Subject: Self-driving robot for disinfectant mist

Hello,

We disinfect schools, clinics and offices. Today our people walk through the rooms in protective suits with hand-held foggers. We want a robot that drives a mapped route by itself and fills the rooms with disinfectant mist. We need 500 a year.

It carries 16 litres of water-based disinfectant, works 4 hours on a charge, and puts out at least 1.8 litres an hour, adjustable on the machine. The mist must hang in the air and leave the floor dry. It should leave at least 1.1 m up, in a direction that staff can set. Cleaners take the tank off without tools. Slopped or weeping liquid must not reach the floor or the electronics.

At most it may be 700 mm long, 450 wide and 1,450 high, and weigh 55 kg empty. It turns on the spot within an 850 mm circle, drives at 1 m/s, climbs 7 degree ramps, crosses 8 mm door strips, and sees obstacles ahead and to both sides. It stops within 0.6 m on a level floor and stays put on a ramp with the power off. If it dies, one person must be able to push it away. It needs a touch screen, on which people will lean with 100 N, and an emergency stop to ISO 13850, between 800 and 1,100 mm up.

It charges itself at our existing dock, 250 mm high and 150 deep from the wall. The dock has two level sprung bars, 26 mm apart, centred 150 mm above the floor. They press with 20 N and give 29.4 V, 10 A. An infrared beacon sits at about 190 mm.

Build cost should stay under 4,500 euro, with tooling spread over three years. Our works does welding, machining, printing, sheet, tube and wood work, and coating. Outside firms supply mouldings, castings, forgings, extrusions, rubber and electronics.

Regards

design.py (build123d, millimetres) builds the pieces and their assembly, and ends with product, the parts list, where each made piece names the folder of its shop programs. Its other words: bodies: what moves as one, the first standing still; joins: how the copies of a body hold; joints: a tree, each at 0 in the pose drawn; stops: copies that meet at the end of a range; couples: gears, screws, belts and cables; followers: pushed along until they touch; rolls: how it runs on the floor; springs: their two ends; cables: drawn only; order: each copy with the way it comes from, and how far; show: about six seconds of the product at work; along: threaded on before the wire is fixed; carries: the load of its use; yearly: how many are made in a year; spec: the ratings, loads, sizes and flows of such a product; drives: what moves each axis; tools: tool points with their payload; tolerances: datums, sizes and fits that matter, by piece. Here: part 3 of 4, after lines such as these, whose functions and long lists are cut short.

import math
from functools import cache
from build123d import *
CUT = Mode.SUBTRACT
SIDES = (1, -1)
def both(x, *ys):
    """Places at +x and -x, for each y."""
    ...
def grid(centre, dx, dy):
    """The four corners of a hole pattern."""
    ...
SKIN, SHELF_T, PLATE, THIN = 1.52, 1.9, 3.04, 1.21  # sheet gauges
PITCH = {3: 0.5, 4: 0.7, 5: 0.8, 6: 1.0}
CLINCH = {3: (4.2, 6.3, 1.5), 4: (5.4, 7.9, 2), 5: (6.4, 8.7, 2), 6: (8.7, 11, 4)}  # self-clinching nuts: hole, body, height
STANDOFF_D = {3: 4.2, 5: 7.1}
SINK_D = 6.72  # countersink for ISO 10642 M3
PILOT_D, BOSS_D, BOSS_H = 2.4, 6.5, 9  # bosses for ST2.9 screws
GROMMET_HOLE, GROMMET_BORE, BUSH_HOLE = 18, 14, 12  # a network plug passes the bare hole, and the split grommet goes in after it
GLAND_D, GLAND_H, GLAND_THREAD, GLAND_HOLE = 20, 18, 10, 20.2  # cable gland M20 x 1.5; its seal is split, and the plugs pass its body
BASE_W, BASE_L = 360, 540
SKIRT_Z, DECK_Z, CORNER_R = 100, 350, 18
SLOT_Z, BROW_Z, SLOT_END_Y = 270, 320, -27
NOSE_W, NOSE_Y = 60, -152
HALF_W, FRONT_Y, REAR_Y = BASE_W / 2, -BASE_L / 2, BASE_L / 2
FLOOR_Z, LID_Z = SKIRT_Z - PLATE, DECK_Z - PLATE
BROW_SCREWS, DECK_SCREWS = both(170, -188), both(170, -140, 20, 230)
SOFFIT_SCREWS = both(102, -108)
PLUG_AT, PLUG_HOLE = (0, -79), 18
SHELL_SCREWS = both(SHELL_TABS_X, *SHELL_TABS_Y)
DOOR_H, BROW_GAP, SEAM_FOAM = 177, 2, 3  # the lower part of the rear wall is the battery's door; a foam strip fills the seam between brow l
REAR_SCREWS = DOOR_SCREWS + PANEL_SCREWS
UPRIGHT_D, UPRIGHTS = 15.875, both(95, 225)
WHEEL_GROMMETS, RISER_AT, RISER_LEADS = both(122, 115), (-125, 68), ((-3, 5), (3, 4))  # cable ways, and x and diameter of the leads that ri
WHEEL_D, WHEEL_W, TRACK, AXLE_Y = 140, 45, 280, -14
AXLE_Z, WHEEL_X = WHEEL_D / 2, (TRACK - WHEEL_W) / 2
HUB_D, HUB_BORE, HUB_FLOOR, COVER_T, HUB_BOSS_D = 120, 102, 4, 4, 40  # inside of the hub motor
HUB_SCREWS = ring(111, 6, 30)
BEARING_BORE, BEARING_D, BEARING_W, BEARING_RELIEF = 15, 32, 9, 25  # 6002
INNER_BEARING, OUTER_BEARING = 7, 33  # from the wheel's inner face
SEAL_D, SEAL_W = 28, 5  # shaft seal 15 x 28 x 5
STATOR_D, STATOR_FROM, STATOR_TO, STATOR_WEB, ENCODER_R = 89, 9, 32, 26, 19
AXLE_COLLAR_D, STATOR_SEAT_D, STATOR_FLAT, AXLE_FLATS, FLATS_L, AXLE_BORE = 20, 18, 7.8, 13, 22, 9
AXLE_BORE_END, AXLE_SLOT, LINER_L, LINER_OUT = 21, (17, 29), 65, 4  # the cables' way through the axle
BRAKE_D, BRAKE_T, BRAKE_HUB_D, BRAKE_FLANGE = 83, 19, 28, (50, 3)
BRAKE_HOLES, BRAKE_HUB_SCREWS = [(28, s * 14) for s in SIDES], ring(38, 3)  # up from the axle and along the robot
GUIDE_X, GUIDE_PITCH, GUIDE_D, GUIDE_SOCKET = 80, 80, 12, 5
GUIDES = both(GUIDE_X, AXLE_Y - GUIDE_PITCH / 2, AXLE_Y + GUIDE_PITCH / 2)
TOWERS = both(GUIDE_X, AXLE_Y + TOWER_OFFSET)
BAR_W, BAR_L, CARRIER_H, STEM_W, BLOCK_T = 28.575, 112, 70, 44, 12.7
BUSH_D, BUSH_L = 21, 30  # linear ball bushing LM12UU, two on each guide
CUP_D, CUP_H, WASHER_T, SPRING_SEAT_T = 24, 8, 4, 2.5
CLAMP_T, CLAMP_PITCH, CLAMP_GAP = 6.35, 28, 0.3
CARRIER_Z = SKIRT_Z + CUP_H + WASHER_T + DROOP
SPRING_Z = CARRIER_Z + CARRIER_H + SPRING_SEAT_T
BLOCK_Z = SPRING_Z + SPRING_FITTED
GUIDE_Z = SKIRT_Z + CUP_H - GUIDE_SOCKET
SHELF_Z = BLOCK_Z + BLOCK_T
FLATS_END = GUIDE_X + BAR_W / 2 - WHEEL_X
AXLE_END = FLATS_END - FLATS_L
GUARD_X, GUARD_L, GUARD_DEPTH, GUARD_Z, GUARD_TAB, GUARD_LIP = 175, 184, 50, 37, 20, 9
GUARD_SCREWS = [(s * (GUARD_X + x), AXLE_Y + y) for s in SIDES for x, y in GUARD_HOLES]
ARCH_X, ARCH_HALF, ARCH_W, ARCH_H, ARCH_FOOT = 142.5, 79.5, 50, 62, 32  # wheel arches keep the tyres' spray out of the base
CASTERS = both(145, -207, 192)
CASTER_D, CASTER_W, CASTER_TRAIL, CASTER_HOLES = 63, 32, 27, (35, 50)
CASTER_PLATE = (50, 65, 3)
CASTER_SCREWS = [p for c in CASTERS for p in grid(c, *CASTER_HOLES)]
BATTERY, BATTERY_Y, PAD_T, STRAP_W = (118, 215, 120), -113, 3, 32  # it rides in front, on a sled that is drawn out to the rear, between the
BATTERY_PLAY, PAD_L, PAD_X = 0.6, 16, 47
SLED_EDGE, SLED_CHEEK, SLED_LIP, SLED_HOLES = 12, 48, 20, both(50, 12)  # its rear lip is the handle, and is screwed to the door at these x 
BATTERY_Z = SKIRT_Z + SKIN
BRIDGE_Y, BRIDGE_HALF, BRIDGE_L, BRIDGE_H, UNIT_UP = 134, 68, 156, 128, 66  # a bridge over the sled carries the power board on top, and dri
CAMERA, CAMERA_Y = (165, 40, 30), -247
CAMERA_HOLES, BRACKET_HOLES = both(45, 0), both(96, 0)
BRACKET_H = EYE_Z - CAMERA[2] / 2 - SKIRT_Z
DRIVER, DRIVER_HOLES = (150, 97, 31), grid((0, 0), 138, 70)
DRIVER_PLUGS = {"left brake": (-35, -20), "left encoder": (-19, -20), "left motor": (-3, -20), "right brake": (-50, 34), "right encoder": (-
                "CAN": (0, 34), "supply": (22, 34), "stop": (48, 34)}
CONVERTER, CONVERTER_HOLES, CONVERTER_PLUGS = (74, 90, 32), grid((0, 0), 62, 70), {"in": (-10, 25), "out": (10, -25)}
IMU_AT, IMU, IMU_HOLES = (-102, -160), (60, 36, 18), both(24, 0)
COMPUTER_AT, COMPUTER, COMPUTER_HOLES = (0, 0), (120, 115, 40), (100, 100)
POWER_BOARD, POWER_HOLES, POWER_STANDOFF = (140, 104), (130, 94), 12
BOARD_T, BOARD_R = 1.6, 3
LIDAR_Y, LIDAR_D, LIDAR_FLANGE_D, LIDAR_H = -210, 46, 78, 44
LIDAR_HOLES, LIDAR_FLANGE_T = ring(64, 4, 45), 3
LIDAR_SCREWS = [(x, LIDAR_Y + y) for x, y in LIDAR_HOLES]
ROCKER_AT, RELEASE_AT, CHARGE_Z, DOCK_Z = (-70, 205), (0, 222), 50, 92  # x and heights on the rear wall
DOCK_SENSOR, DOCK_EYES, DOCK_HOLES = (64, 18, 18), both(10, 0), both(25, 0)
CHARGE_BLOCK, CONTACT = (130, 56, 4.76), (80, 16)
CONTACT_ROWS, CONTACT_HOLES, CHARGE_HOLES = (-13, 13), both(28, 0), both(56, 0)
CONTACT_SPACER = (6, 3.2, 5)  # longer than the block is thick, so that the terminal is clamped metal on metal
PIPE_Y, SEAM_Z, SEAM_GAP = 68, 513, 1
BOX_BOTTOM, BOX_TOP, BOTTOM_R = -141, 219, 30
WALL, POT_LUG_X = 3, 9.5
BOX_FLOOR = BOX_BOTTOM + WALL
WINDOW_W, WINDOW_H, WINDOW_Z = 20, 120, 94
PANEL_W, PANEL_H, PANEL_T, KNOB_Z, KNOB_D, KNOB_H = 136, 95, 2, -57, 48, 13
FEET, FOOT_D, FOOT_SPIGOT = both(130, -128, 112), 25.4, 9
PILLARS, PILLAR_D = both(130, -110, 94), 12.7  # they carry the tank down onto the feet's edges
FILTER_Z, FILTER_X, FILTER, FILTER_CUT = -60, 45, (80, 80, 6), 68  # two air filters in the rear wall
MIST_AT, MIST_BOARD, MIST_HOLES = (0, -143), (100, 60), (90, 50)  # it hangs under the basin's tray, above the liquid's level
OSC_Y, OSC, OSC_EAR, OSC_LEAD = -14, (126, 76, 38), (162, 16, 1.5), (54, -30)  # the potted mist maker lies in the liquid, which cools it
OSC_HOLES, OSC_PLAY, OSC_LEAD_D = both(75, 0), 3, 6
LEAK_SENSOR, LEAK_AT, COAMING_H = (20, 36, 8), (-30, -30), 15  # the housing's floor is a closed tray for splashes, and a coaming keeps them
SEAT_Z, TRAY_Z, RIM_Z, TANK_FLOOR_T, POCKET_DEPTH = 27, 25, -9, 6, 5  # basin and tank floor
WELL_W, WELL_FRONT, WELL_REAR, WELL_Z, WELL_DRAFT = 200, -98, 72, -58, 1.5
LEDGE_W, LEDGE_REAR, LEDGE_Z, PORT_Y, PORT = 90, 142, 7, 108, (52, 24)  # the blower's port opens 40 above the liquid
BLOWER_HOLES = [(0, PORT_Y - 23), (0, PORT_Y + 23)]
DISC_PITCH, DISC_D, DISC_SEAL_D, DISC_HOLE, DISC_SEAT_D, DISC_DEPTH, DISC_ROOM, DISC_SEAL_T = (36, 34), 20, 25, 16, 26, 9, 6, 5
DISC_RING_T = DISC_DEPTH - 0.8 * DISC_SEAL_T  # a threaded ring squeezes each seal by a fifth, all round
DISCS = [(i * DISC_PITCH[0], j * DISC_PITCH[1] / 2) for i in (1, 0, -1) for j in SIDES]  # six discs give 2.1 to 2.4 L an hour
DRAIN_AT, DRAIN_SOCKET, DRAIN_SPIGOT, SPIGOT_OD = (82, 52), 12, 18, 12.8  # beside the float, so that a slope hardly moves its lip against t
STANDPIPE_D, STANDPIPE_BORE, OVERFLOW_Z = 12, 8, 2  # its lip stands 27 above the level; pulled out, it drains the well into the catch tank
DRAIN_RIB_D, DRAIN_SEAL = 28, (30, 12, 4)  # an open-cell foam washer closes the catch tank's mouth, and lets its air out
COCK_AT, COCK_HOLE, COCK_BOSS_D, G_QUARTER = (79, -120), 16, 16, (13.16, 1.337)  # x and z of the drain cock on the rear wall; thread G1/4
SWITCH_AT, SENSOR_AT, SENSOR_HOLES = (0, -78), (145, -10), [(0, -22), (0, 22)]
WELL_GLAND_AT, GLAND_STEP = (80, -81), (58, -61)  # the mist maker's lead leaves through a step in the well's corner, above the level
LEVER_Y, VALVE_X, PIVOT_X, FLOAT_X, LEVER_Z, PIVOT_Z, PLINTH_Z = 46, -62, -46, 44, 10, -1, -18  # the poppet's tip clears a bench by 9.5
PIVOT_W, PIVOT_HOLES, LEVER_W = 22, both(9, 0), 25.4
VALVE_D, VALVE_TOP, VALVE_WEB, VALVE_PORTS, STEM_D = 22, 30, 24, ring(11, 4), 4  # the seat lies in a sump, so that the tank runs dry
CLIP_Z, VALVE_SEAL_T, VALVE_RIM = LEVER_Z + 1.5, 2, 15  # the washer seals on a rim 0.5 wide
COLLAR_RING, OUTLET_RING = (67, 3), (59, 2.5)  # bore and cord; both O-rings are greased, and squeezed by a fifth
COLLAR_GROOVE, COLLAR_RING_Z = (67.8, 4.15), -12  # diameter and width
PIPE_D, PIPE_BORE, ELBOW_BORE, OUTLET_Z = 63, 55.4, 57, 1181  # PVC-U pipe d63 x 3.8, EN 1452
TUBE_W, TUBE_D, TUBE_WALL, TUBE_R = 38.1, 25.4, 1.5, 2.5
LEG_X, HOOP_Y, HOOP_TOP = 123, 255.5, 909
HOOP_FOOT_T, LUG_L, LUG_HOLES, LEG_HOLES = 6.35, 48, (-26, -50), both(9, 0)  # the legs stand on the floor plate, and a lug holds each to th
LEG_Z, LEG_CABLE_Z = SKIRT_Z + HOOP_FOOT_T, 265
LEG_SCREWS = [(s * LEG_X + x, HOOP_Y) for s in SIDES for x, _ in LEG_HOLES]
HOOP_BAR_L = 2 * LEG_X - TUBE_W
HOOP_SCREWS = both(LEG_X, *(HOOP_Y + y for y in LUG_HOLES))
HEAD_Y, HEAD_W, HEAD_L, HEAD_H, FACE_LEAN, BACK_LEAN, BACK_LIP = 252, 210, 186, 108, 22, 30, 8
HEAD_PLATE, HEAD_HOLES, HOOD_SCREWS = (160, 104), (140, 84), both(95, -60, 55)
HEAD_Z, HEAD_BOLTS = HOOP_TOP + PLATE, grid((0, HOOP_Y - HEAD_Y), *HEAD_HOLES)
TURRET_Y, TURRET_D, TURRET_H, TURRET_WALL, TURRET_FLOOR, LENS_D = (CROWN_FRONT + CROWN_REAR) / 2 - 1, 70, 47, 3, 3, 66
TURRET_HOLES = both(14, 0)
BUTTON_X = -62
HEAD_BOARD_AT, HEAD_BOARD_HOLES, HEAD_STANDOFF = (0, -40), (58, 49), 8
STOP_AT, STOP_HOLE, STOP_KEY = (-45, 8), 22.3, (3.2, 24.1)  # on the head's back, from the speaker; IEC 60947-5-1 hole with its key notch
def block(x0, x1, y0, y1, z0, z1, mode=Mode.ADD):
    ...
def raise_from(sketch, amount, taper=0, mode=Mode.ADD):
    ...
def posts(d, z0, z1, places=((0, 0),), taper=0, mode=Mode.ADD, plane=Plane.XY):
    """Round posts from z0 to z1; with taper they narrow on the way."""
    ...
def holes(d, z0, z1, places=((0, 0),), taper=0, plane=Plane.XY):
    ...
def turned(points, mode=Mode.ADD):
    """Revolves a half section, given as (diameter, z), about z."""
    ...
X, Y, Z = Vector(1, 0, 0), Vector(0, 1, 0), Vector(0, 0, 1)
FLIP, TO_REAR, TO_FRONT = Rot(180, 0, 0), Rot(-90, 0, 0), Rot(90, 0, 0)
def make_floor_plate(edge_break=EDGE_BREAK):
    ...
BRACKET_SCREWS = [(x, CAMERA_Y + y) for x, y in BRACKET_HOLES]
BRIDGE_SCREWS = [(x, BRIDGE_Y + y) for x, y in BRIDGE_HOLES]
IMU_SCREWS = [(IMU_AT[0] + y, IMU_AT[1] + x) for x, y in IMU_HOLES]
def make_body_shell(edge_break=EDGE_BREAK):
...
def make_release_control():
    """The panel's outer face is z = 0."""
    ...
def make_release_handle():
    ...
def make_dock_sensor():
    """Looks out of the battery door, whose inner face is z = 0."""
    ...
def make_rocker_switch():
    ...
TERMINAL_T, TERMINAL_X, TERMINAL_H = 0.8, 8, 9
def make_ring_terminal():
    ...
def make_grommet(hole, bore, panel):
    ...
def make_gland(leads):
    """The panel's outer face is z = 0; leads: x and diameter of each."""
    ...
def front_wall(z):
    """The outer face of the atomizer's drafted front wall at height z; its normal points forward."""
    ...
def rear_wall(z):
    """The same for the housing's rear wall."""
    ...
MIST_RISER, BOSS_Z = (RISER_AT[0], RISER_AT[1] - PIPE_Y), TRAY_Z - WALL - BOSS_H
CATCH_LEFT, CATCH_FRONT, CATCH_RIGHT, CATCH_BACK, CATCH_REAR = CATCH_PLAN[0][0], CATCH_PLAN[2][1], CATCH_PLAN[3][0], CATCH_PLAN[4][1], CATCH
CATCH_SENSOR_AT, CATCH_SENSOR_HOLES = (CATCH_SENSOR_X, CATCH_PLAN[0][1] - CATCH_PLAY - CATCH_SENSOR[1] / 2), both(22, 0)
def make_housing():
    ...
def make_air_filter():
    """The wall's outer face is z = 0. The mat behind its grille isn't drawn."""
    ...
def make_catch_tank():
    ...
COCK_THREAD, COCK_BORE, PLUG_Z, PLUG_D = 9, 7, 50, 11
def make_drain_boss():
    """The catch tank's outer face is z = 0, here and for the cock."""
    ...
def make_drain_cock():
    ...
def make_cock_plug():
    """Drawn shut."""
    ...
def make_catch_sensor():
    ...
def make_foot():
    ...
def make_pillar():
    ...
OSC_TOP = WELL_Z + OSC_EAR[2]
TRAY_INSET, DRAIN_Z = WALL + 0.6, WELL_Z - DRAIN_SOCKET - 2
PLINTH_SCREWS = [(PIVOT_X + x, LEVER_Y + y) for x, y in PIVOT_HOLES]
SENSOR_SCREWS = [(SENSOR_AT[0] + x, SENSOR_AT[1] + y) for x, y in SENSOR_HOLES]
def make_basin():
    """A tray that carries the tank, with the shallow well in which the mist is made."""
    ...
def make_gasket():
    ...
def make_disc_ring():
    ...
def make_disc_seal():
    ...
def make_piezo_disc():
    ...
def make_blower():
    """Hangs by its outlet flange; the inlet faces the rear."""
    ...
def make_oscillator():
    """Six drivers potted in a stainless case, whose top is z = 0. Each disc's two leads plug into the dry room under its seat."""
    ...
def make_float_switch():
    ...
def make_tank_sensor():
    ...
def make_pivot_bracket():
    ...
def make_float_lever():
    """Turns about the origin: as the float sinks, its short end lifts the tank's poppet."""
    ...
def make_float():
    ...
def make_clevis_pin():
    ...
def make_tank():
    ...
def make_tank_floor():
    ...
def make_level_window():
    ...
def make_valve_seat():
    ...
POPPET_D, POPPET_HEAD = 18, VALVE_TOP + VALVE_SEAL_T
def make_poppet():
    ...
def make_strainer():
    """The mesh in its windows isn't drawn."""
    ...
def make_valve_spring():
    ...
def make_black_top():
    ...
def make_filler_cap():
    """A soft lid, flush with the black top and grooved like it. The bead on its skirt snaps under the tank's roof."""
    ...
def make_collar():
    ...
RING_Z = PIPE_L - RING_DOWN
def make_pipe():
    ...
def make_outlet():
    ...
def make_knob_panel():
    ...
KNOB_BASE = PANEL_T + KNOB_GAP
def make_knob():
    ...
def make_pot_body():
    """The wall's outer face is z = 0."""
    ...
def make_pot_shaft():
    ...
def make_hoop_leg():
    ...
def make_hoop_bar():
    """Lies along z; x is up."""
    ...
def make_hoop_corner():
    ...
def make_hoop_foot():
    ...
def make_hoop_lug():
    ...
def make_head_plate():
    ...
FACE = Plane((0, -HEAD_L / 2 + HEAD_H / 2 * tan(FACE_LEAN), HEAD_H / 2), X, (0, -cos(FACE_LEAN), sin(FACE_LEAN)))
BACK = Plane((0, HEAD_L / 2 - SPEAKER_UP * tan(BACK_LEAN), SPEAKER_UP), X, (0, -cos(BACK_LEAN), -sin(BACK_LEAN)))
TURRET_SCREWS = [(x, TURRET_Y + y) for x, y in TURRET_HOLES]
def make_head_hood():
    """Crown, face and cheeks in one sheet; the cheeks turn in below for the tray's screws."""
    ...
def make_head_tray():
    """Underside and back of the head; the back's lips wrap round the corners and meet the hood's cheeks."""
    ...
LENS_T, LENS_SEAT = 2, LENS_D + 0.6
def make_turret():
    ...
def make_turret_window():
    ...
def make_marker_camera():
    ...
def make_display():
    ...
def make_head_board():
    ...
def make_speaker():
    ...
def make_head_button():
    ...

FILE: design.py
# ---- Standard parts
@cache
def make_button_screw(d, length):
    head, high = {3: (5.7, 1.65), 4: (7.6, 2.2), 5: (9.5, 2.75), 6: (10.5, 3.3)}[d]
    with BuildPart() as p:
        turned([(0, -length), (0.77 * d, -length), (d, 0.12 * d - length), (d, 0), (head, 0), (head, 0.15 * high), (0.9 * head, 0.4 * high), (0.77 * d, high), (0, high)])
        hexagon(0.62 * d, high, 0.3 * high, CUT)
    return p.part


@cache
def make_sunk_screw(length):
    with BuildPart() as p:
        turned([(0, -length), (2.4, -length), (3, 0.3 - length), (3, (3 - SINK_D) / 2), (SINK_D, 0), (0, 0)])
        hexagon(2, 0, -1.3, CUT)
    return p.part


@cache
def make_tapping_screw(length):
    with BuildPart() as p:
        turned([(0, -length), (0.6, -length), (2.9, 2.3 - length), (2.9, 0), (5.5, 0), (5.5, 1.4), (3.6, 2.4), (0, 2.4)])
    return p.part


def hexagon(across, z0, z1, mode=Mode.ADD):
    with BuildSketch(Plane.XY.offset(z0)) as s:
        RegularPolygon(across / 2, 6, major_radius=False)
    raise_from(s.sketch, z1 - z0, mode=mode)


@cache
def make_nut(d, across, height):
    with BuildPart() as p:
        hexagon(across, 0, height)
        holes(d, 0, height)
    return p.part


@cache
def make_clinch_nut(d):
    shank, body, height = CLINCH[d]
    with BuildPart() as p:
        turned([(d, -0.9), (shank, -0.9), (shank, 0), (body, 0), (body, height), (d, height)])
    return p.part


def make_e_clip(groove, outer):
    with BuildPart() as p:
        posts(outer, 0, 0.6)
        holes(groove, 0, 0.6)
        block(0, outer, -0.42 * groove, 0.42 * groove, 0, 0.6, CUT)
    return p.part


def make_o_ring(bore, cord):
    with BuildPart() as p:
        Torus((bore + cord) / 2, cord / 2)
    return p.part


def at(part, places, z, turn=Location(), frame=Location()):
    """Copies of a piece at these places and this height of a frame."""
    return [frame * Pos(x, y, z) * turn * part for x, y in places]


def each(part, frames, place=Location()):
    return [frame * place * part for frame in frames]


ORIGIN = [(0, 0)]
WHEELS = [Plane((s * WHEEL_X, AXLE_Y, AXLE_Z), Z, X * s).location for s in SIDES]
CARRIERS = [Pos(s * GUIDE_X, AXLE_Y, AXLE_Z) for s in SIDES]
CASTER_FRAMES = [Pos(x, y, FLOOR_Z) * Rot(0, 0, 180 * (y > 0)) for x, y in CASTERS]
REAR_PANEL = Pos(0, REAR_Y, SKIRT_Z) * TO_FRONT
CHARGER = Pos(0, REAR_Y, SKIRT_Z + CHARGE_Z) * TO_REAR
DOCK = REAR_PANEL * Pos(0, DOCK_Z, SKIN)
MIST = Pos(0, PIPE_Y, SEAM_Z)
KNOB = MIST * front_wall(KNOB_Z).location
LEVER = MIST * Pos(PIVOT_X, LEVER_Y, PIVOT_Z)
VALVE = MIST * Pos(VALVE_X, LEVER_Y)
HEAD = Pos(0, HEAD_Y, HEAD_Z)
STOP = HEAD * BACK.location * Pos(*STOP_AT) * FLIP
RELEASE = REAR_PANEL * Pos(*RELEASE_AT) * FLIP
BRIDGE = Pos(0, BRIDGE_Y, SKIRT_Z)
DRIVER_SIDE, CONVERTER_SIDE = (BRIDGE * side.location for side in BRIDGE_SIDES)
UNIT_SCREWS = [(DRIVER_SIDE, DRIVER_HOLES), (CONVERTER_SIDE, CONVERTER_HOLES)]
POWER = BRIDGE * Pos(0, 0, BRIDGE_H - SKIN + POWER_STANDOFF) * Rot(0, 0, -90)
ARCHES = [Pos(s * ARCH_X, AXLE_Y, SKIRT_Z) * Rot(0, 0, 90 * s) for s in SIDES]
MIST_CARD = MIST * Pos(*MIST_AT, BOSS_Z) * Rot(0, 180, 0)
OSCILLATOR = MIST * Pos(0, OSC_Y, OSC_TOP)
WELL_GLAND = MIST * Pos(*WELL_GLAND_AT, PLINTH_Z)
COCK = MIST * Pos(COCK_AT[0], CATCH_REAR, COCK_AT[1]) * TO_REAR
CATCH_LEVEL = MIST * Pos(*CATCH_SENSOR_AT, BOX_FLOOR + BOSS_H)
BAR_Z, WELL_UNDER, STANDPIPE_L = HOOP_TOP - TUBE_W, WELL_Z - WALL, OVERFLOW_Z - WELL_Z + DRAIN_SOCKET

if __name__ == "__main__":
    assembly = Compound(children=[
        Pos(0, 0, FLOOR_Z) * make_floor_plate(),  # Floor plate-1
        *at(make_clinch_nut(4), IMU_SCREWS, FLOOR_Z, FLIP),  # Floor nut

        *at(make_grommet(GROMMET_HOLE, GROMMET_BORE, PLATE), WHEEL_GROMMETS, FLOOR_Z),  # Grommet
        *at(make_upright(), UPRIGHTS, SKIRT_Z),  # Upright
        *at(make_button_screw(6, 16), UPRIGHTS, FLOOR_Z, FLIP),  # Upright screw
        *at(make_button_screw(6, 16), UPRIGHTS + TOWERS, DECK_Z),  # Upright screw
        *each(make_wheel_guard(), [Pos(s * GUARD_X, AXLE_Y, FLOOR_Z) * Rot(0, 0, 90 - 90 * s) for s in SIDES]),  # Wheel guard
        *each(make_wheel_arch(), ARCHES),  # Wheel arch
        *[c for frame in ARCHES for c in at(make_clinch_nut(4), ARCH_HOLES, SKIN, frame=frame)],  # Guard nut
        *at(make_button_screw(4, 10), GUARD_SCREWS, FLOOR_Z - SKIN, FLIP),  # Guard screw
        *each(make_caster_plate(), CASTER_FRAMES),  # Caster plate
        *each(make_caster_fork(), CASTER_FRAMES),  # Caster fork
        *each(make_caster_wheel(), CASTER_FRAMES, Pos(0, CASTER_TRAIL, CASTER_AXLE)),  # Caster wheel
        *at(make_clinch_nut(6), CASTER_SCREWS, SKIRT_Z),  # Caster nut
        *at(make_button_screw(6, 12), CASTER_SCREWS, FLOOR_Z - CASTER_PLATE[2], FLIP),  # Caster screw

        *at(make_guide_foot(), GUIDES, SKIRT_Z),  # Guide foot
        *at(make_guide(), GUIDES, GUIDE_Z),  # Guide
        *at(make_button_screw(6, 20), GUIDES, FLOOR_Z, FLIP),  # Guide screw
        *at(make_button_screw(6, 20), GUIDES, SHELF_Z + SHELF_T),  # Guide screw
        *at(sleeve(CUP_D, GUIDE_D + 1, WASHER_T), GUIDES, SKIRT_Z + CUP_H),  # Stop washer
        *each(make_carrier(), CARRIERS),  # Carrier
        *[c for z in (0, CARRIER_H - BUSH_L) for c in at(sleeve(BUSH_D, GUIDE_D + 0.02, BUSH_L), GUIDES, CARRIER_Z + z)],  # Bush
        *each(make_buffer(), CARRIERS, Pos(0, 0, CARRIER_TOP)),  # Buffer
        *at(sleeve(24, 13, SPRING_SEAT_T), GUIDES, CARRIER_Z + CARRIER_H),  # Spring seat
        *at(make_wheel_spring(), GUIDES, SPRING_Z),  # Wheel spring
        *at(make_top_block(), both(GUIDE_X, AXLE_Y), BLOCK_Z),  # Top block
        *at(make_tower_post(), TOWERS, SHELF_Z + SHELF_T),  # Tower post
        *at(make_button_screw(6, 25), TOWERS, BLOCK_Z, FLIP),  # Tower screw
        *each(make_axle_clamp(), CARRIERS, Pos(0, 0, -AXLE_FLATS / 2 - CLAMP_T)),  # Axle clamp
        *[c for frame in CARRIERS for c in at(make_button_screw(5, 20), CLAMP_HOLES, -AXLE_FLATS / 2 - CLAMP_T, FLIP, frame)],  # Clamp screw

        *each(make_axle(), WHEELS),  # Axle
        *each(sleeve(AXLE_BORE + 0.05, AXLE_BORE - 1, LINER_L), WHEELS, Pos(0, 0, AXLE_END - LINER_OUT)),  # Cable liner
        *each(make_edge_strip(), WHEELS),  # Edge strip
        *each(make_stator(), WHEELS),  # Stator
        *each(make_encoder_head(), WHEELS),  # Encoder head
        *[c for z in (INNER_BEARING, OUTER_BEARING) for c in each(sleeve(20.4, BEARING_BORE, BEARING_W), WHEELS, Pos(0, 0, z))],  # Bearing inner ring
        *[c for z in (INNER_BEARING, OUTER_BEARING) for c in each(sleeve(BEARING_D, 20.5, BEARING_W), WHEELS, Pos(0, 0, z))],  # Bearing outer ring
        *each(make_hub_shell(), WHEELS),  # Hub shell
        *each(sleeve(HUB_BORE - 0.1, STATOR_D + 1, MAGNET_END - STATOR_FROM + 1), WHEELS, Pos(0, 0, STATOR_FROM - 1)),  # Magnet ring
        *each(make_hub_cover(), WHEELS),  # Hub cover
        *each(sleeve(50, HUB_BOSS_D + 0.1, 4), WHEELS, Pos(0, 0, SHOULDER - 4)),  # Encoder ring
        *each(sleeve(SEAL_D + 0.05, BEARING_BORE, SEAL_W), WHEELS),  # Shaft seal
        *[c for frame in WHEELS for c in at(make_sunk_screw(10), HUB_SCREWS, 0, FLIP, frame)],  # Hub screw
        *each(make_tyre(), WHEELS),  # Tyre
        *each(make_brake_body(), WHEELS),  # Brake body
        *each(make_brake_hub(), WHEELS),  # Brake hub
        *each(make_brake_lever(), WHEELS),  # Brake lever
        *[c for frame in WHEELS for c in at(make_button_screw(4, 35), BRAKE_HOLES, FLATS_END - BAR_W, FLIP, frame)],  # Brake screw
        *[c for frame in WHEELS for c in at(make_sunk_screw(8), BRAKE_HUB_SCREWS, -BRAKE_FLANGE[1], FLIP, frame)],  # Brake hub screw

        Pos(0, 0, SKIRT_Z) * make_battery_tray(),  # Battery tray-1
        Pos(0, BATTERY_Y, BATTERY_Z) * make_battery(),  # Battery-1
        *at(plain(PAD_L, STRAP_W, PAD_T + 1), both(PAD_X, BATTERY_Y), BATTERY_Z + BATTERY[2] - 1),  # Battery pad
        Pos(0, BATTERY_Y, SKIRT_Z) * make_battery_strap(),  # Battery strap-1
        *at(make_clinch_nut(4), SLED_HOLES, 2 * SKIN, frame=REAR_PANEL),  # Tray nut
        *at(make_button_screw(4, 8), SLED_HOLES, 0, FLIP, REAR_PANEL),  # Tray screw
        Pos(0, CAMERA_Y, SKIRT_Z) * make_camera_bracket(),  # Camera bracket-1
        Pos(0, CAMERA_Y, SKIRT_Z + BRACKET_H) * make_depth_camera(),  # Depth camera-1
        *at(make_button_screw(3, 6), CAMERA_HOLES, BRACKET_H - SKIN, FLIP, Pos(0, CAMERA_Y, SKIRT_Z)),  # Camera screw
        *at(make_clinch_nut(4), BRACKET_SCREWS, SKIRT_Z + SKIN),  # Bracket nut
        *at(make_button_screw(4, 8), BRACKET_SCREWS, FLOOR_Z, FLIP),  # Bracket screw
        Pos(*IMU_AT, SKIRT_Z) * Rot(0, 0, 90) * flanged_unit(*IMU, 36, IMU_HOLES, ORIGIN),  # Inertial sensor-1
        *at(make_button_screw(4, 10), IMU_SCREWS, SKIRT_Z + 3),  # Inertial screw
        BRIDGE * make_bridge(),  # Bridge-1
        *at(make_clinch_nut(4), BRIDGE_SCREWS, SKIRT_Z + SKIN),  # Bridge nut
        *at(make_button_screw(4, 8), BRIDGE_SCREWS, FLOOR_Z, FLIP),  # Bridge screw
        DRIVER_SIDE * flanged_unit(*DRIVER, 124, DRIVER_HOLES, DRIVER_PLUGS.values()),  # Wheel driver-1
        CONVERTER_SIDE * flanged_unit(*CONVERTER, 50, CONVERTER_HOLES, CONVERTER_PLUGS.values()),  # Mist converter-1
        *[c for frame, places in UNIT_SCREWS for c in at(make_clinch_nut(4), places, -SKIN, FLIP, frame)],  # Unit nut
        *[c for frame, places in UNIT_SCREWS for c in at(make_button_screw(4, 8), places, 3, frame=frame)],  # Unit screw
        *at(sleeve(STANDOFF_D[3], 3, POWER_STANDOFF), BOARD_POSTS, BRIDGE_H - SKIN, frame=BRIDGE),  # Board standoff
        POWER * make_power_board(),  # Power board-1
        *at(make_button_screw(3, 8), grid((0, 0), *POWER_HOLES), BOARD_T, frame=POWER),  # Board screw
        Pos(0, 0, SHELF_Z) * make_shelf(),  # Shelf-1
        Pos(*COMPUTER_AT, SHELF_Z + SHELF_T) * make_computer(),  # Computer-1
        *at(make_button_screw(3, 8), grid(COMPUTER_AT, *COMPUTER_HOLES), SHELF_Z, FLIP),  # Computer screw

        Pos(0, 0, SKIRT_Z) * make_body_shell(),  # Body shell-1
        Pos(0, 0, SLOT_Z - SKIN) * make_slot_floor(),  # Slot floor-1
        Pos(0, NOSE_Y, SLOT_Z) * make_slot_wall(),  # Slot wall-1
        Pos(0, 0, BROW_Z) * make_soffit(),  # Soffit-1
        *at(sleeve(STANDOFF_D[5], 5, 27), SOFFIT_SCREWS, BROW_Z),  # Soffit standoff
        *at(make_clinch_nut(3), BROW_SCREWS + DECK_SCREWS, LID_Z - SKIN, FLIP),  # Rim nut
        *at(make_clinch_nut(4), SHELL_SCREWS, SKIRT_Z + SKIN),  # Sill nut
        *at(make_clinch_nut(4), REAR_SCREWS, 2 * SKIN, frame=REAR_PANEL),  # Rear nut
        *at(make_button_screw(4, 8), SHELL_SCREWS, FLOOR_Z, FLIP),  # Sill screw
        Pos(0, LIDAR_Y, SLOT_Z) * make_lidar_base(),  # Lidar base-1
        Pos(0, LIDAR_Y, SLOT_Z) * make_lidar_head(),  # Lidar head-1
        *at(make_clinch_nut(3), LIDAR_SCREWS, SLOT_Z - SKIN, FLIP),  # Lidar nut
        *at(make_button_screw(3, 8), LIDAR_SCREWS, SLOT_Z + LIDAR_FLANGE_T),  # Lidar screw
        Pos(0, 0, LID_Z) * make_deck(),  # Deck-1
        Pos(0, 0, LID_Z) * make_brow_lid(),  # Brow lid-1
        Pos(0, NOSE_Y - BROW_GAP + SEAM_FOAM / 2, LID_Z) * plain(BASE_W - 2, SEAM_FOAM, 3),  # Seam strip-1
        *at(make_sunk_screw(8), BROW_SCREWS + DECK_SCREWS, DECK_Z),  # Deck screw
        *at(make_button_screw(5, 12), SOFFIT_SCREWS, DECK_Z),  # Soffit screw
        *at(make_clinch_nut(5), FOOT_SCREWS, LID_Z, FLIP),  # Foot nut
        *at(make_clinch_nut(6), HOOP_SCREWS, LID_Z, FLIP),  # Hoop nut
        Pos(*PLUG_AT, LID_Z) * make_grommet(PLUG_HOLE, 0, PLATE),  # Deck plug-1
        Pos(*RISER_AT, DECK_Z) * make_gland(RISER_LEADS),  # Deck gland-1
        *each(make_nut(GLAND_D, 24, 5), [Pos(*RISER_AT, LID_Z), WELL_GLAND * Pos(0, 0, -WALL)], FLIP),  # Gland nut

        REAR_PANEL * make_rear_panel(),  # Rear panel-1
        REAR_PANEL * make_battery_door(),  # Battery door-1
        *at(make_button_screw(4, 8), REAR_SCREWS, 0, FLIP, REAR_PANEL),  # Rear screw
        DOCK * make_dock_sensor(),  # Dock sensor-1
        *at(make_button_screw(3, 6), DOCK_HOLES, -SKIN, FLIP, DOCK),  # Dock screw
        REAR_PANEL * Pos(*ROCKER_AT) * FLIP * make_rocker_switch(),  # Power switch-1
        RELEASE * make_release_control(),  # Release control-1
        RELEASE * make_release_handle(),  # Release handle-1
        RELEASE * Pos(0, 0, -SKIN - 5) * make_nut(22, 27, 5),  # Release nut-1
        CHARGER * make_charge_block(),  # Charge block-1
        *at(make_clinch_nut(4), CHARGE_HOLES, -SKIN, FLIP, CHARGER),  # Charge nut
        *at(make_button_screw(4, 10), CHARGE_HOLES, CHARGE_BLOCK[2], frame=CHARGER),  # Charge screw
        *at(make_charge_contact(), [(0, y) for y in CONTACT_ROWS], CHARGE_BLOCK[2], frame=CHARGER),  # Charge contact
        *at(make_sunk_screw(16), CONTACT_SCREWS, CHARGE_BLOCK[2] + PLATE, frame=CHARGER),  # Contact screw
        *at(sleeve(*CONTACT_SPACER), TERMINAL_SCREWS, TERMINAL_Z, frame=CHARGER),  # Contact spacer
        *at(make_ring_terminal(), TERMINAL_SCREWS, TERMINAL_Z, FLIP, CHARGER),  # Ring terminal
        *at(sleeve(7, 3.2, 0.5), TERMINAL_SCREWS, TERMINAL_Z - TERMINAL_T, FLIP, CHARGER),  # Contact washer
        *[c for z, places in ((0, CONTACT_SCREWS[::2]), (TERMINAL_Z - TERMINAL_T - 0.5, TERMINAL_SCREWS)) for c in at(make_nut(3, 5.5, 2.4), places, z, FLIP, CHARGER)],  # Contact nut

        MIST * make_housing(),  # Housing-1
        *at(make_foot(), FOOT_SCREWS, DECK_Z),  # Foot
        *at(sleeve(15, 5.3, 1.2), FEET, BOX_FLOOR, frame=MIST),  # Foot washer
        *at(make_button_screw(5, 35), FEET, BOX_FLOOR + 1.2, frame=MIST),  # Foot screw
        *at(make_pillar(), PILLARS, BOX_FLOOR, frame=MIST),  # Pillar
        *at(make_button_screw(5, 16), PILLARS, BOX_BOTTOM, FLIP, MIST),  # Pillar screw
        *at(make_button_screw(5, 16), PILLARS, TRAY_Z - POCKET_DEPTH, frame=MIST),  # Pillar screw
        *at(make_air_filter(), both(FILTER_X, 0), 0, frame=MIST * rear_wall(FILTER_Z).location),  # Air filter
        MIST * make_catch_tank(),  # Catch tank-1
        CATCH_LEVEL * make_catch_sensor(),  # Catch sensor-1
        *at(make_tapping_screw(9.5), CATCH_SENSOR_HOLES, 2, frame=CATCH_LEVEL),  # Catch sensor screw
        MIST * Pos(*LEAK_AT, BOX_FLOOR) * plain(*LEAK_SENSOR, 2),  # Leak sensor-1
        COCK * make_drain_boss(),  # Drain boss-1
        COCK * make_drain_cock(),  # Drain cock-1
        COCK * make_cock_plug(),  # Cock plug-1
        KNOB * make_knob_panel(),  # Knob panel-1
        KNOB * make_pot_body(),  # Potentiometer-1
        KNOB * make_pot_shaft(),  # Potentiometer shaft-1
        KNOB * make_nut(10, 16, 5),  # Potentiometer nut-1
        KNOB * Pos(0, 0, KNOB_BASE) * make_knob(),  # Knob-1

        MIST * make_basin(),  # Basin-1
        MIST * Pos(0, 0, TRAY_Z) * make_gasket(),  # Gasket-1
        MIST * Pos(*DRAIN_AT, WELL_Z - DRAIN_SOCKET) * sleeve(STANDPIPE_D, STANDPIPE_BORE, STANDPIPE_L),  # Standpipe-1
        MIST * Pos(*DRAIN_AT, DRAIN_Z) * FLIP * sleeve(*DRAIN_SEAL),  # Drain seal-1
        OSCILLATOR * make_oscillator(),  # Oscillator-1
        *at(make_disc_seal(), DISCS, -DISC_DEPTH, frame=OSCILLATOR),  # Disc seal
        *at(make_piezo_disc(), DISCS, -DISC_DEPTH, frame=OSCILLATOR),  # Piezo disc
        *at(make_disc_ring(), DISCS, 0, frame=OSCILLATOR),  # Disc ring
        *at(make_tapping_screw(9.5), OSC_HOLES, 0, frame=OSCILLATOR),  # Oscillator screw
        WELL_GLAND * make_gland([(0, OSC_LEAD_D)]),  # Well gland-1
        MIST_CARD * make_mist_board(),  # Mist board-1
        *at(make_tapping_screw(9.5), grid((0, 0), *MIST_HOLES), BOARD_T, frame=MIST_CARD),  # Boss screw
        MIST * Pos(0, PORT_Y, LEDGE_Z - WALL) * make_blower(),  # Blower-1
        *at(make_tapping_screw(9.5), BLOWER_HOLES, LEDGE_Z - WALL - 2.5, FLIP, MIST),  # Blower screw
        MIST * Pos(*SENSOR_AT, TRAY_Z - WALL) * make_tank_sensor(),  # Tank sensor-1
        *at(make_tapping_screw(9.5), SENSOR_SCREWS, TRAY_Z - WALL - BOSS_H - 2, FLIP, MIST),  # Sensor screw
        MIST * Pos(*SWITCH_AT, WELL_Z) * make_float_switch(),  # Float switch-1
        MIST * Pos(*SWITCH_AT, WELL_Z) * sleeve(15, 8, 1.5),  # Switch seal-1
        MIST * Pos(*SWITCH_AT, WELL_UNDER) * FLIP * make_nut(8, 13, 4),  # Switch nut-1
        MIST * Pos(PIVOT_X, LEVER_Y, PLINTH_Z) * make_pivot_bracket(),  # Pivot bracket-1
        *at(make_tapping_screw(9.5), PLINTH_SCREWS, PLINTH_Z + THIN, frame=MIST),  # Pivot screw
        LEVER * make_float_lever(),  # Float lever-1
        LEVER * Pos(0, -LEVER_W / 2 - 0.3) * TO_FRONT * make_clevis_pin(),  # Pivot pin-1
        LEVER * Pos(0, LEVER_W / 2 + 0.32) * TO_REAR * make_e_clip(2.3, 6),  # Pivot clip-1
        MIST * Pos(FLOAT_X, LEVER_Y, LEVER_Z - THIN) * make_float(),  # Float-1
        MIST * Pos(FLOAT_X, LEVER_Y, LEVER_Z) * make_button_screw(4, 8),  # Float screw-1

        MIST * make_tank(),  # Tank-1
        MIST * Pos(0, 0, SEAT_Z) * make_tank_floor(),  # Tank floor-1
        MIST * front_wall(WINDOW_Z).offset(-WALL).location * make_level_window(),  # Level window-1
        VALVE * make_valve_seat(),  # Valve seat-1
        VALVE * make_poppet(),  # Poppet-1
        VALVE * Pos(0, 0, VALVE_TOP) * sleeve(POPPET_D, STEM_D - 0.4, VALVE_SEAL_T),  # Valve seal-1
        VALVE * Pos(0, 0, CLIP_Z + 0.6) * make_valve_spring(),  # Valve spring-1
        VALVE * Pos(0, 0, CLIP_Z) * make_e_clip(3.2, 7),  # Valve clip-1
        VALVE * Pos(0, 0, VALVE_TOP - 1) * make_strainer(),  # Strainer-1
        MIST * Pos(0, 0, BOX_TOP) * make_black_top(),  # Black top-1
        MIST * Pos(0, 0, BOX_TOP) * make_filler_cap(),  # Filler cap-1
        MIST * Pos(0, 0, BOX_TOP + WALL) * make_collar(),  # Collar-1
        MIST * Pos(0, 0, BOX_TOP + WALL + COLLAR_RING_Z) * make_o_ring(*COLLAR_RING),  # Collar ring-1
        MIST * Pos(0, 0, BOX_TOP) * make_pipe(),  # Pipe-1
        MIST * Pos(0, 0, BOX_TOP + RING_Z) * make_o_ring(*OUTLET_RING),  # Outlet ring-1
        Pos(0, PIPE_Y, OUTLET_Z) * make_outlet(),  # Outlet-1

        *at(make_hoop_foot(), both(LEG_X, HOOP_Y), SKIRT_Z),  # Hoop foot
        *at(make_button_screw(6, 10), LEG_SCREWS, FLOOR_Z, FLIP),  # Leg screw
        *each(make_hoop_leg(), [Pos(s * LEG_X, HOOP_Y, LEG_Z) * Rot(0, 0, 90 - 90 * s) for s in SIDES]),  # Hoop leg
        *each(make_grommet(GROMMET_HOLE, GROMMET_BORE, TUBE_WALL), [Plane((s * (LEG_X - TUBE_W / 2 + TUBE_WALL), HOOP_Y, LEG_CABLE_Z), Y, X * -s).location for s in SIDES]),  # Hoop grommet
        Pos(0, HOOP_Y, HOOP_TOP - TUBE_WALL) * make_grommet(GROMMET_HOLE, GROMMET_BORE, TUBE_WALL),  # Hoop grommet-3
        *at(make_hoop_lug(), both(LEG_X, HOOP_Y), DECK_Z),  # Hoop lug
        Pos(0, HOOP_Y, HOOP_TOP) * make_head_plate(),  # Head plate-1
        *each(make_hoop_corner(), [Pos(s * HOOP_BAR_L / 2, HOOP_Y, BAR_Z) * Rot(0, 0, 90 - 90 * s) for s in SIDES]),  # Hoop corner
        Plane((-HOOP_BAR_L / 2, HOOP_Y, BAR_Z + TUBE_W / 2), Z, X).location * make_hoop_bar(),  # Hoop bar-1
        *at(make_button_screw(6, 16), HOOP_SCREWS, DECK_Z + HOOP_FOOT_T),  # Hoop screw
        HEAD * make_head_tray(),  # Head tray-1
        *at(make_clinch_nut(5), HEAD_BOLTS, SKIN, frame=HEAD),  # Head nut
        *at(make_button_screw(5, 8), HEAD_BOLTS, -PLATE, FLIP, HEAD),  # Head bolt
        Pos(0, HOOP_Y, HEAD_Z) * make_grommet(GROMMET_HOLE, GROMMET_BORE, SKIN),  # Head grommet-1
        *at(sleeve(STANDOFF_D[3], 3, HEAD_STANDOFF), grid(HEAD_BOARD_AT, *HEAD_BOARD_HOLES), 0, frame=HEAD),  # Head standoff
        HEAD * Pos(*HEAD_BOARD_AT, HEAD_STANDOFF) * make_head_board(),  # Head board-1
        *at(make_button_screw(3, 6), grid(HEAD_BOARD_AT, *HEAD_BOARD_HOLES), HEAD_STANDOFF + BOARD_T, frame=HEAD),  # Head board screw
        HEAD * BACK.offset(SKIN).location * make_speaker(),  # Speaker-1
        STOP * make_stop_switch(),  # Stop switch-1
        STOP * make_stop_button(),  # Stop button-1
        STOP * Pos(0, 0, -SKIN - 5) * make_nut(22, 27, 5),  # Stop nut-1
        HEAD * make_head_hood(),  # Head hood-1
        *at(make_clinch_nut(3), HOOD_SCREWS, 2 * SKIN, frame=HEAD),  # Hood nut
        *at(make_button_screw(3, 6), HOOD_SCREWS, 0, FLIP, HEAD),  # Hood screw
        HEAD * FACE.location * make_display(),  # Display-1
        HEAD * Pos(BUTTON_X, TURRET_Y, HEAD_H) * make_head_button(),  # Head button-1
        HEAD * Pos(BUTTON_X, TURRET_Y, HEAD_H - SKIN - 3) * make_nut(16, 19, 3),  # Button nut-1
        HEAD * Pos(0, TURRET_Y, HEAD_H) * make_turret(),  # Turret-1
        HEAD * Pos(0, TURRET_Y, HEAD_H + TURRET_FLOOR) * make_marker_camera(),  # Marker camera-1

        *at(make_button_screw(3, 10), TURRET_SCREWS, HEAD_H - SKIN, FLIP, HEAD),  # Turret screw
        HEAD * Pos(0, TURRET_Y, HEAD_H + TURRET_H - LENS_T) * make_turret_window(),  # Turret window-1
    ])


def made(material, finish, **more):
    return {"material": material, "finish": finish, **more}


def bought(name, finish=None, grams=None, **more):
    return {"bought": name, **({"finish": finish} if finish else {}), **({"grams": grams} if grams else {}), **more}


def threads(d, places, z0, z1, male=False, pitch=None):
    return [{"male": male, "d": d, "pitch": pitch or PITCH[d], "from": [x, y, z0], "to": [x, y, z1]} for x, y in places]


def copies(name, count, first=1, step=1):
    return [f"{name}-{first + k * step}" for k in range(count)]


def joined(names, to, how):
    return [[name, to, how] for name in names]


def put(names, way=None, travel=30, **more):
    step = {"put": [names] if isinstance(names, str) else names, **more}
    return {**step, "from": list(way), "travel": travel} if way else step


def group(name, *steps):
    return {"group": name, "steps": list(steps)}


def point(frame, x=0, y=0, z=0):
    return [round(v, 3) for v in (frame * Pos(x, y, z)).position]


STEEL, PLATE_STEEL, STRONG_STEEL = "steel DC01", "mild steel S235", "structural steel S355"
ALLOY, SHEET_ALLOY, STAINLESS = "aluminium 6061-T6", "aluminium 5052-H32", "stainless steel 304"
WHITE, BLACK, PEARL, DARK = "white paint", "#1c1c1c paint", "#ececf1 plastic", "#1a1a1a plastic"
CASTER, LIDAR = "swivel plate castor 63 mm, polyurethane wheel, 60 kg", "360 degree lidar scanner 5 V 3 W, 12 m, with its own motor"
MOTOR, ENCODER = "frameless outer-rotor brushless motor 102 x 25, 24 V 100 W, 5 N m, with Hall sensors", "magnetic ring encoder 1024 lines 5 V"
BEARING = "BEARING 6002-2RS C3"
BRAKE = "spring-applied brake 83 x 19, 4 N m, released by 24 V 4 W or by its hand lever, with flanged hub"
CONTROL, COCK_NAME = "twist-lock pull control M22 with two Bowden cables, stroke 21, and a microswitch, 1 NC, 30 V 5 A", "drain cock G1/4 with a long nipple and a wing handle"
E_STOP, POT, PIEZO = "emergency stop switch 22 mm, latching, 2 NC, 24 V 3 A", "potentiometer 10k, 270 degrees, 6 mm knurled split shaft", "piezo atomizer disc 20 mm 1.7 MHz 25 W in its silicone seal"

pieces = {
    "Floor plate": made(STRONG_STEEL, BLACK), "Body shell": made(STEEL, WHITE), "Slot floor": made(STEEL, WHITE), "Slot wall": made(STEEL, WHITE),
    "Soffit": made(STEEL, WHITE), "Deck": made(PLATE_STEEL, WHITE), "Brow lid": made(SHEET_ALLOY, WHITE), "Rear panel": made(STEEL, WHITE), "Battery door": made(STEEL, WHITE),
    "Upright": made(ALLOY, "aluminium"), "Tower post": made(ALLOY, "aluminium"), "Shelf": made(SHEET_ALLOY, "aluminium"), "Wheel guard": made(STEEL, BLACK),
    "Camera bracket": made(SHEET_ALLOY, "aluminium"), "Battery tray": made(STEEL, BLACK), "Battery strap": made(STEEL, BLACK),
    "Bridge": made(SHEET_ALLOY, "aluminium"), "Wheel arch": made(SHEET_ALLOY, "aluminium"),
    "Charge block": made("acetal (POM)", DARK), "Charge contact": made("copper", "nickel"), "Power board": made("FR4", "green plastic"), "Mist board": made("FR4", "green plastic"),
    "Guide": made("hardened shaft steel", "steel"), "Guide foot": made(ALLOY, "aluminium"), "Top block": made(ALLOY, "aluminium"), "Carrier": made(ALLOY, "black anodised aluminium"),
    "Axle clamp": made(STRONG_STEEL, "zinc steel"), "Wheel spring": made("spring steel", "blackened steel"),
    "Axle": made("steel C45", "blackened steel"), "Hub shell": made(ALLOY, "aluminium"), "Hub cover": made(ALLOY, "aluminium"),
    "Housing": made("ABS", PEARL), "Foot": made(ALLOY, "aluminium"), "Pillar": made(ALLOY, "aluminium"), "Basin": made("PP", "#d8dce0 plastic"),
    "Gasket": made("foam", "black rubber"), "Catch tank": made("HDPE", "#d8dce0 plastic"), "Pivot bracket": made("stainless steel 316", "stainless steel"), "Float lever": made("stainless steel 316", "stainless steel"),
    "Tank": made("PP", PEARL), "Tank floor": made("PP", PEARL), "Level window": made("PP", "#202226 plastic"), "Valve seat": made("PP", PEARL),
    "Poppet": made("stainless steel 316", "stainless steel"), "Valve spring": made(STAINLESS, "stainless steel"),
    "Black top": made("PP", "#303032 plastic"), "Filler cap": made("TPE", "#303032 plastic"), "Knob panel": made("acrylic", DARK), "Knob": made("ABS", "white plastic"),
    "Collar": made("PVC", PEARL), "Pipe": made("PVC", PEARL),
    "Hoop foot": made(PLATE_STEEL, WHITE), "Hoop lug": made(PLATE_STEEL, WHITE), "Head plate": made(PLATE_STEEL, WHITE),
    "Hoop leg": made(PLATE_STEEL, WHITE), "Hoop bar": made(PLATE_STEEL, WHITE),
    "Hoop corner": made("cast steel", WHITE),  # the grade is GS200 (1.0449, 0.18% carbon at most), which welds cold like S235
    "Head hood": made(SHEET_ALLOY, WHITE), "Head tray": made(STEEL, WHITE), "Turret": made(ALLOY, WHITE), "Turret window": made("acrylic", "#55585a plastic"),
}
for name, piece in pieces.items():
    piece["folder"] = name.lower().replace(" ", "_")
pieces |= {
    "Caster plate": bought(CASTER, BLACK, 120, material="steel"),
    "Caster fork": bought(CASTER, BLACK, 160, material="steel"), "Caster wheel": bought(CASTER, "black rubber", 100),
    "Stator": bought(MOTOR, "copper", 720, material="steel"), "Magnet ring": bought(MOTOR, "steel", 370, material="steel"),
    "Brake body": bought(BRAKE, "blackened steel", 600, material="steel", threads=threads(4, BRAKE_HOLES, FLATS_END, FLATS_END + BRAKE_THREAD)), "Brake hub": bought(BRAKE, "blackened steel", 65, material="steel"),
    "Brake lever": bought(BRAKE, "zinc steel", 28, material="steel"),
    "Release control": bought(CONTROL, DARK, 160, threads=threads(22, ORIGIN, 0, -14, True, 1)), "Release handle": bought(CONTROL, "yellow plastic", 40),
    "Release nut": bought("panel nut M22 x 1", DARK, 2, threads=threads(22, ORIGIN, 0, 5, pitch=1)),
    "Encoder head": bought(ENCODER, "green plastic", 4), "Encoder ring": bought(ENCODER, DARK, 12),
    "Bearing inner ring": bought(BEARING, "steel", material="steel"), "Bearing outer ring": bought(BEARING, "steel", material="steel"),
    "Shaft seal": bought("radial shaft seal 15 x 28 x 5", "black rubber", 5, material="rubber NBR"),
    "Cable liner": bought("silicone cable sleeve 8 x 9 x 65", "black rubber", 1, material="silicone"),
    "Edge strip": bought("self-adhesive silicone strip 3.5 x 0.5, cut to length", "black rubber", 0.1, material="silicone"),
    "Tyre": bought("solid rubber tyre 140 x 45 for a 120 rim", "black rubber", 210, material="rubber NR"),
    "Bush": bought("linear ball bushing LM12UU, 12 x 21 x 30, sealed", "steel", 42, material="steel"), "Spring seat": bought("ISO7089 M12"),
    "Stop washer": bought("rubber washer 13 x 24 x 4", "black rubber", 2, material="rubber NR"),
    "Buffer": bought("rubber buffer 20 x 40 with an M6 stud", "black rubber", 22, material="rubber NR", threads=threads(6, ORIGIN, 0, -12, True)),
    "Battery": bought("lithium-ion battery pack 25.9 V 45 Ah 30 A with protection board and thermistor, in a splash-proof case", "#24457a plastic", 7070),
    "Battery pad": bought("self-adhesive foam pad 16 x 32 x 4", "black rubber", 1, material="foam"),
    "Depth camera": bought("structured-light depth camera, USB 5 V 2.4 W", DARK, 300, threads=threads(3, CAMERA_HOLES, 0, 7)),
    "Inertial sensor": bought("inertial sensor unit, USB 5 V 0.3 W", "#b03020 paint", 45, material="aluminium"),
    "Wheel driver": bought("dual brushless servo driver 20 to 36 V, 2 x 15 A, CAN, with a stop input and two 24 V brake outputs", BLACK, 430, material="aluminium"),
    "Mist converter": bought("potted buck-boost converter, 18 to 36 V in, 24 V 10 A out", "aluminium", 300, material="aluminium"),
    "Dock sensor": bought("infrared dock receiver and range finder, USB 5 V 0.5 W", DARK, 20, threads=threads(3, DOCK_HOLES, 0, 7)),
    "Computer": bought("fanless industrial computer 12 V 15 W with CAN, RS-485 and isolated 24 V inputs", "aluminium", 650, material="aluminium", threads=threads(3, grid((0, 0), *COMPUTER_HOLES), 0, 8)),
    "Lidar base": bought(LIDAR, DARK, 70), "Lidar head": bought(LIDAR, DARK, 40),
    "Stop switch": bought(E_STOP, "yellow plastic", 35, threads=threads(22, ORIGIN, 0, -14, True, 1)), "Stop button": bought(E_STOP, "red plastic", 12),
    "Stop nut": bought("panel nut M22 x 1", DARK, 2, threads=threads(22, ORIGIN, 0, 5, pitch=1)),
    "Power switch": bought("snap-in rocker switch 30 x 22, 30 V DC 25 A", DARK, 14, material="PA6"),
    "Grommet": bought("split rubber grommet 14 x 18 for a 3 mm panel", "black rubber", 2, material="rubber EPDM"),
    "Seam strip": bought("self-adhesive closed-cell foam strip 3 x 3, 358 long", "black rubber", 1, material="foam"),
    **{f"{n} gland": bought(f"cable gland M20 x 1.5 with its face seal and a split seal for {leads}", DARK, 9, material=material, threads=threads(GLAND_D, ORIGIN, 0, -GLAND_THREAD, True, 1.5))
       for n, leads, material in (("Deck", "two leads", "PA6"), ("Well", "one lead", "PP"))},
    "Gland nut": bought("lock nut M20 x 1.5", DARK, 2, material="PA6", threads=threads(GLAND_D, ORIGIN, 0, 5, pitch=1.5)),
    "Head grommet": bought("split rubber grommet 14 x 18 for a 1.5 mm panel", "black rubber", 1, material="rubber EPDM"),
    "Hoop grommet": bought("split rubber grommet 14 x 18 for a 1.5 mm panel", "black rubber", 1, material="rubber EPDM"),
    "Deck plug": bought("rubber blanking grommet 18 for a 3 mm panel", "#3a3f55 plastic", 2, material="rubber EPDM"),
    "Oscillator": bought("submersible six-head ultrasonic mist maker 1.7 MHz 24 V 150 W, potted in a stainless case, cooled by the liquid", "stainless steel", 1100, material="stainless steel 316",
                         threads=threads(DISC_SEAT_D, DISCS, 0, -DISC_DEPTH, pitch=1)),
    "Disc ring": bought("threaded retaining ring M26 x 1 for an atomizer disc", "stainless steel", 11, material="stainless steel 316", threads=threads(DISC_SEAT_D, ORIGIN, 0, -DISC_RING_T, True, 1)),
    "Standpipe": bought(f"silicone tube 8 x 12, {STANDPIPE_L} long", "#c8d4e4 plastic", 4, material="silicone"),
    "Drain seal": bought("open-cell foam washer 12 x 30 x 4", "black rubber", 0.5, material="foam"),
    "Drain boss": bought("spin-weld boss G1/4", "#d8dce0 plastic", 2, material="HDPE", threads=threads(G_QUARTER[0], ORIGIN, COCK_THREAD, -2, pitch=G_QUARTER[1])),
    "Drain cock": bought(COCK_NAME, "#d8dce0 plastic", 10, material="PP", threads=threads(G_QUARTER[0], ORIGIN, 0, COCK_THREAD + 3, True, G_QUARTER[1])), "Cock plug": bought(COCK_NAME, "blue plastic", 3, material="PP"),
    "Catch sensor": bought("non-contact capacitive level sensor 5 V, side-looking", DARK, 15),
    "Leak sensor": bought("optical leak sensor 5 V, trips at 1 mm of liquid, with an adhesive foot", DARK, 10),
    "Strainer": bought("push-in strainer cap 31 x 16, stainless mesh 0.3 in a silicone frame", "#c8d4e4 plastic", 4, material="silicone"),
    "Air filter": bought("snap-in filter grille 80 x 80 with a washable coalescing mat", "#d8dce0 plastic", 20, material="ABS"),
    "Blower": bought("splash-proof radial blower fan 24 V 6 W, 40 m3/h", DARK, 150),
    "Piezo disc": bought(PIEZO, "white plastic", 3, material="ceramic"), "Disc seal": bought(PIEZO, "#c8d4e4 plastic", 2, material="silicone"),
    "Potentiometer": bought(POT, "zinc steel", 18, threads=threads(10, ORIGIN, -WALL, 5.5, True, 0.75)), "Potentiometer shaft": bought(POT, "aluminium", 2),
    "Potentiometer nut": bought("ISO4035 M10x0.75"),
    "Float switch": bought("vertical float switch, reed, 24 V 0.5 A", "white plastic", 12, material="PP", threads=threads(8, ORIGIN, 0, -12, True, 1.25)),
    "Switch seal": bought("flat sealing washer 8 x 15 x 1.5", "black rubber", 1, material="rubber FKM"), "Switch nut": bought("ISO4035 M8"),
    "Tank sensor": bought("non-contact capacitive level sensor 5 V", DARK, 15),
    "Float": bought("hollow float 44 x 35 with an M4 insert in its neck", "white plastic", 14, material="PP", threads=threads(4, ORIGIN, 0, -9)),
    "Pivot pin": bought("grooved clevis pin 3 x 28, stainless A4", "stainless steel", 2, material="stainless steel 316"),
    "Pivot clip": bought("DIN6799 2.3", "stainless steel"), "Valve clip": bought("DIN6799 3.2", "stainless steel"),
    "Valve seal": bought("flat valve washer 3.6 x 18 x 2, 40 Shore A", "#c8d4e4 plastic", 1, material="silicone"), "Outlet ring": bought("ORING 59x2.5", "black rubber", material="rubber FKM"),
    "Collar ring": bought("ORING 67x3", "black rubber", material="rubber FKM"),
    "Outlet": bought("PVC-U pipe elbow 45 degrees d63, EN 1452", PEARL, material="PVC"),
    "Display": bought("7 inch touch display module 1024 x 600, 5 V 3 W, with cover glass", "#c9f4f7 plastic", 230, material="glass"),
    "Head board": bought("single-board computer with Wi-Fi, 12 V 5 W", "green plastic", 55), "Speaker": bought("loudspeaker 40 mm 4 ohm 3 W", DARK, 28),
    "Marker camera": bought("infrared camera module, USB 5 V 1 W", DARK, 35, threads=threads(3, TURRET_HOLES, 0, 9)),
    "Head button": bought("flat push button 16 mm, 24 V 1 A", "#20301f plastic", 12, threads=threads(16, ORIGIN, 0, -12, True, 1)),
    "Button nut": bought("panel nut M16 x 1", "nickel", 2, threads=threads(16, ORIGIN, 0, 3, pitch=1)),
    "Foot washer": bought("wide washer ISO 7093 M5, stainless A2", "stainless steel", 1.5, material=STAINLESS), "Contact nut": bought("ISO4032 M3"),
    "Contact spacer": bought("brass spacer 3.2 x 6 x 5, nickel plated", "nickel", 0.9, material="brass C360"), "Contact washer": bought("DIN137 M3"),
    "Ring terminal": bought("angled crimp ring terminal M3, 1.5 mm2", "nickel", 0.6, material="copper"),
    "Board standoff": bought(f"STANDOFF M3x{POWER_STANDOFF}"), "Head standoff": bought(f"STANDOFF M3x{HEAD_STANDOFF}"), "Soffit standoff": bought("STANDOFF M5x27"),
    **{f"{n} nut": bought(f"CLINCH M{d}") for d, names in ((3, "Rim Hood Lidar"), (4, "Guard Floor Tray Bridge Unit Bracket Sill Rear Charge"), (5, "Foot Head"), (6, "Hoop Caster")) for n in names.split()},
    **{f"{n} screw": bought(f"ISO7380 M{size}", "stainless steel") for size, names in (
        ("3x6", ("Camera", "Dock", "Head board", "Hood")), ("3x8", ("Board", "Computer")), ("3x10", ("Turret",)), ("4x8", ("Tray", "Unit", "Bridge", "Bracket", "Sill", "Rear")), ("4x10", ("Guard", "Inertial", "Charge")),
        ("4x35", ("Brake",)), ("5x16", ("Pillar",)), ("5x20", ("Clamp",)), ("5x35", ("Foot",)), ("6x10", ("Leg",)), ("6x12", ("Caster",)), ("6x16", ("Upright", "Hoop")), ("6x20", ("Guide",)), ("6x25", ("Tower",))) for n in names},
    "Soffit screw": bought("ISO7380 M5x12", "blackened steel"), "Head bolt": bought("ISO7380 M5x8", "stainless steel"), "Float screw": bought("ISO7380 M4x8", "stainless steel"),
    "Lidar screw": bought("ISO7380 M3x8", "blackened steel"),
    **{f"{n} screw": bought(f"ISO10642 M3x{length}", "stainless steel") for n, length in (("Deck", 8), ("Brake hub", 8), ("Hub", 10), ("Contact", 16))},
    **{f"{n} screw": bought("TAPPING 2.9x9.5", "stainless steel") for n in ("Boss", "Blower", "Sensor", "Pivot", "Oscillator", "Catch sensor")},
}

UP, DOWN, AHEAD, BEHIND = (0, 0, 1), (0, 0, -1), (0, -1, 0), (0, 1, 0)
bodies = {"frame": []}
joins, joints, stops, couples, springs, drives, order, rolling = [], [], [], [], [], [], [], []
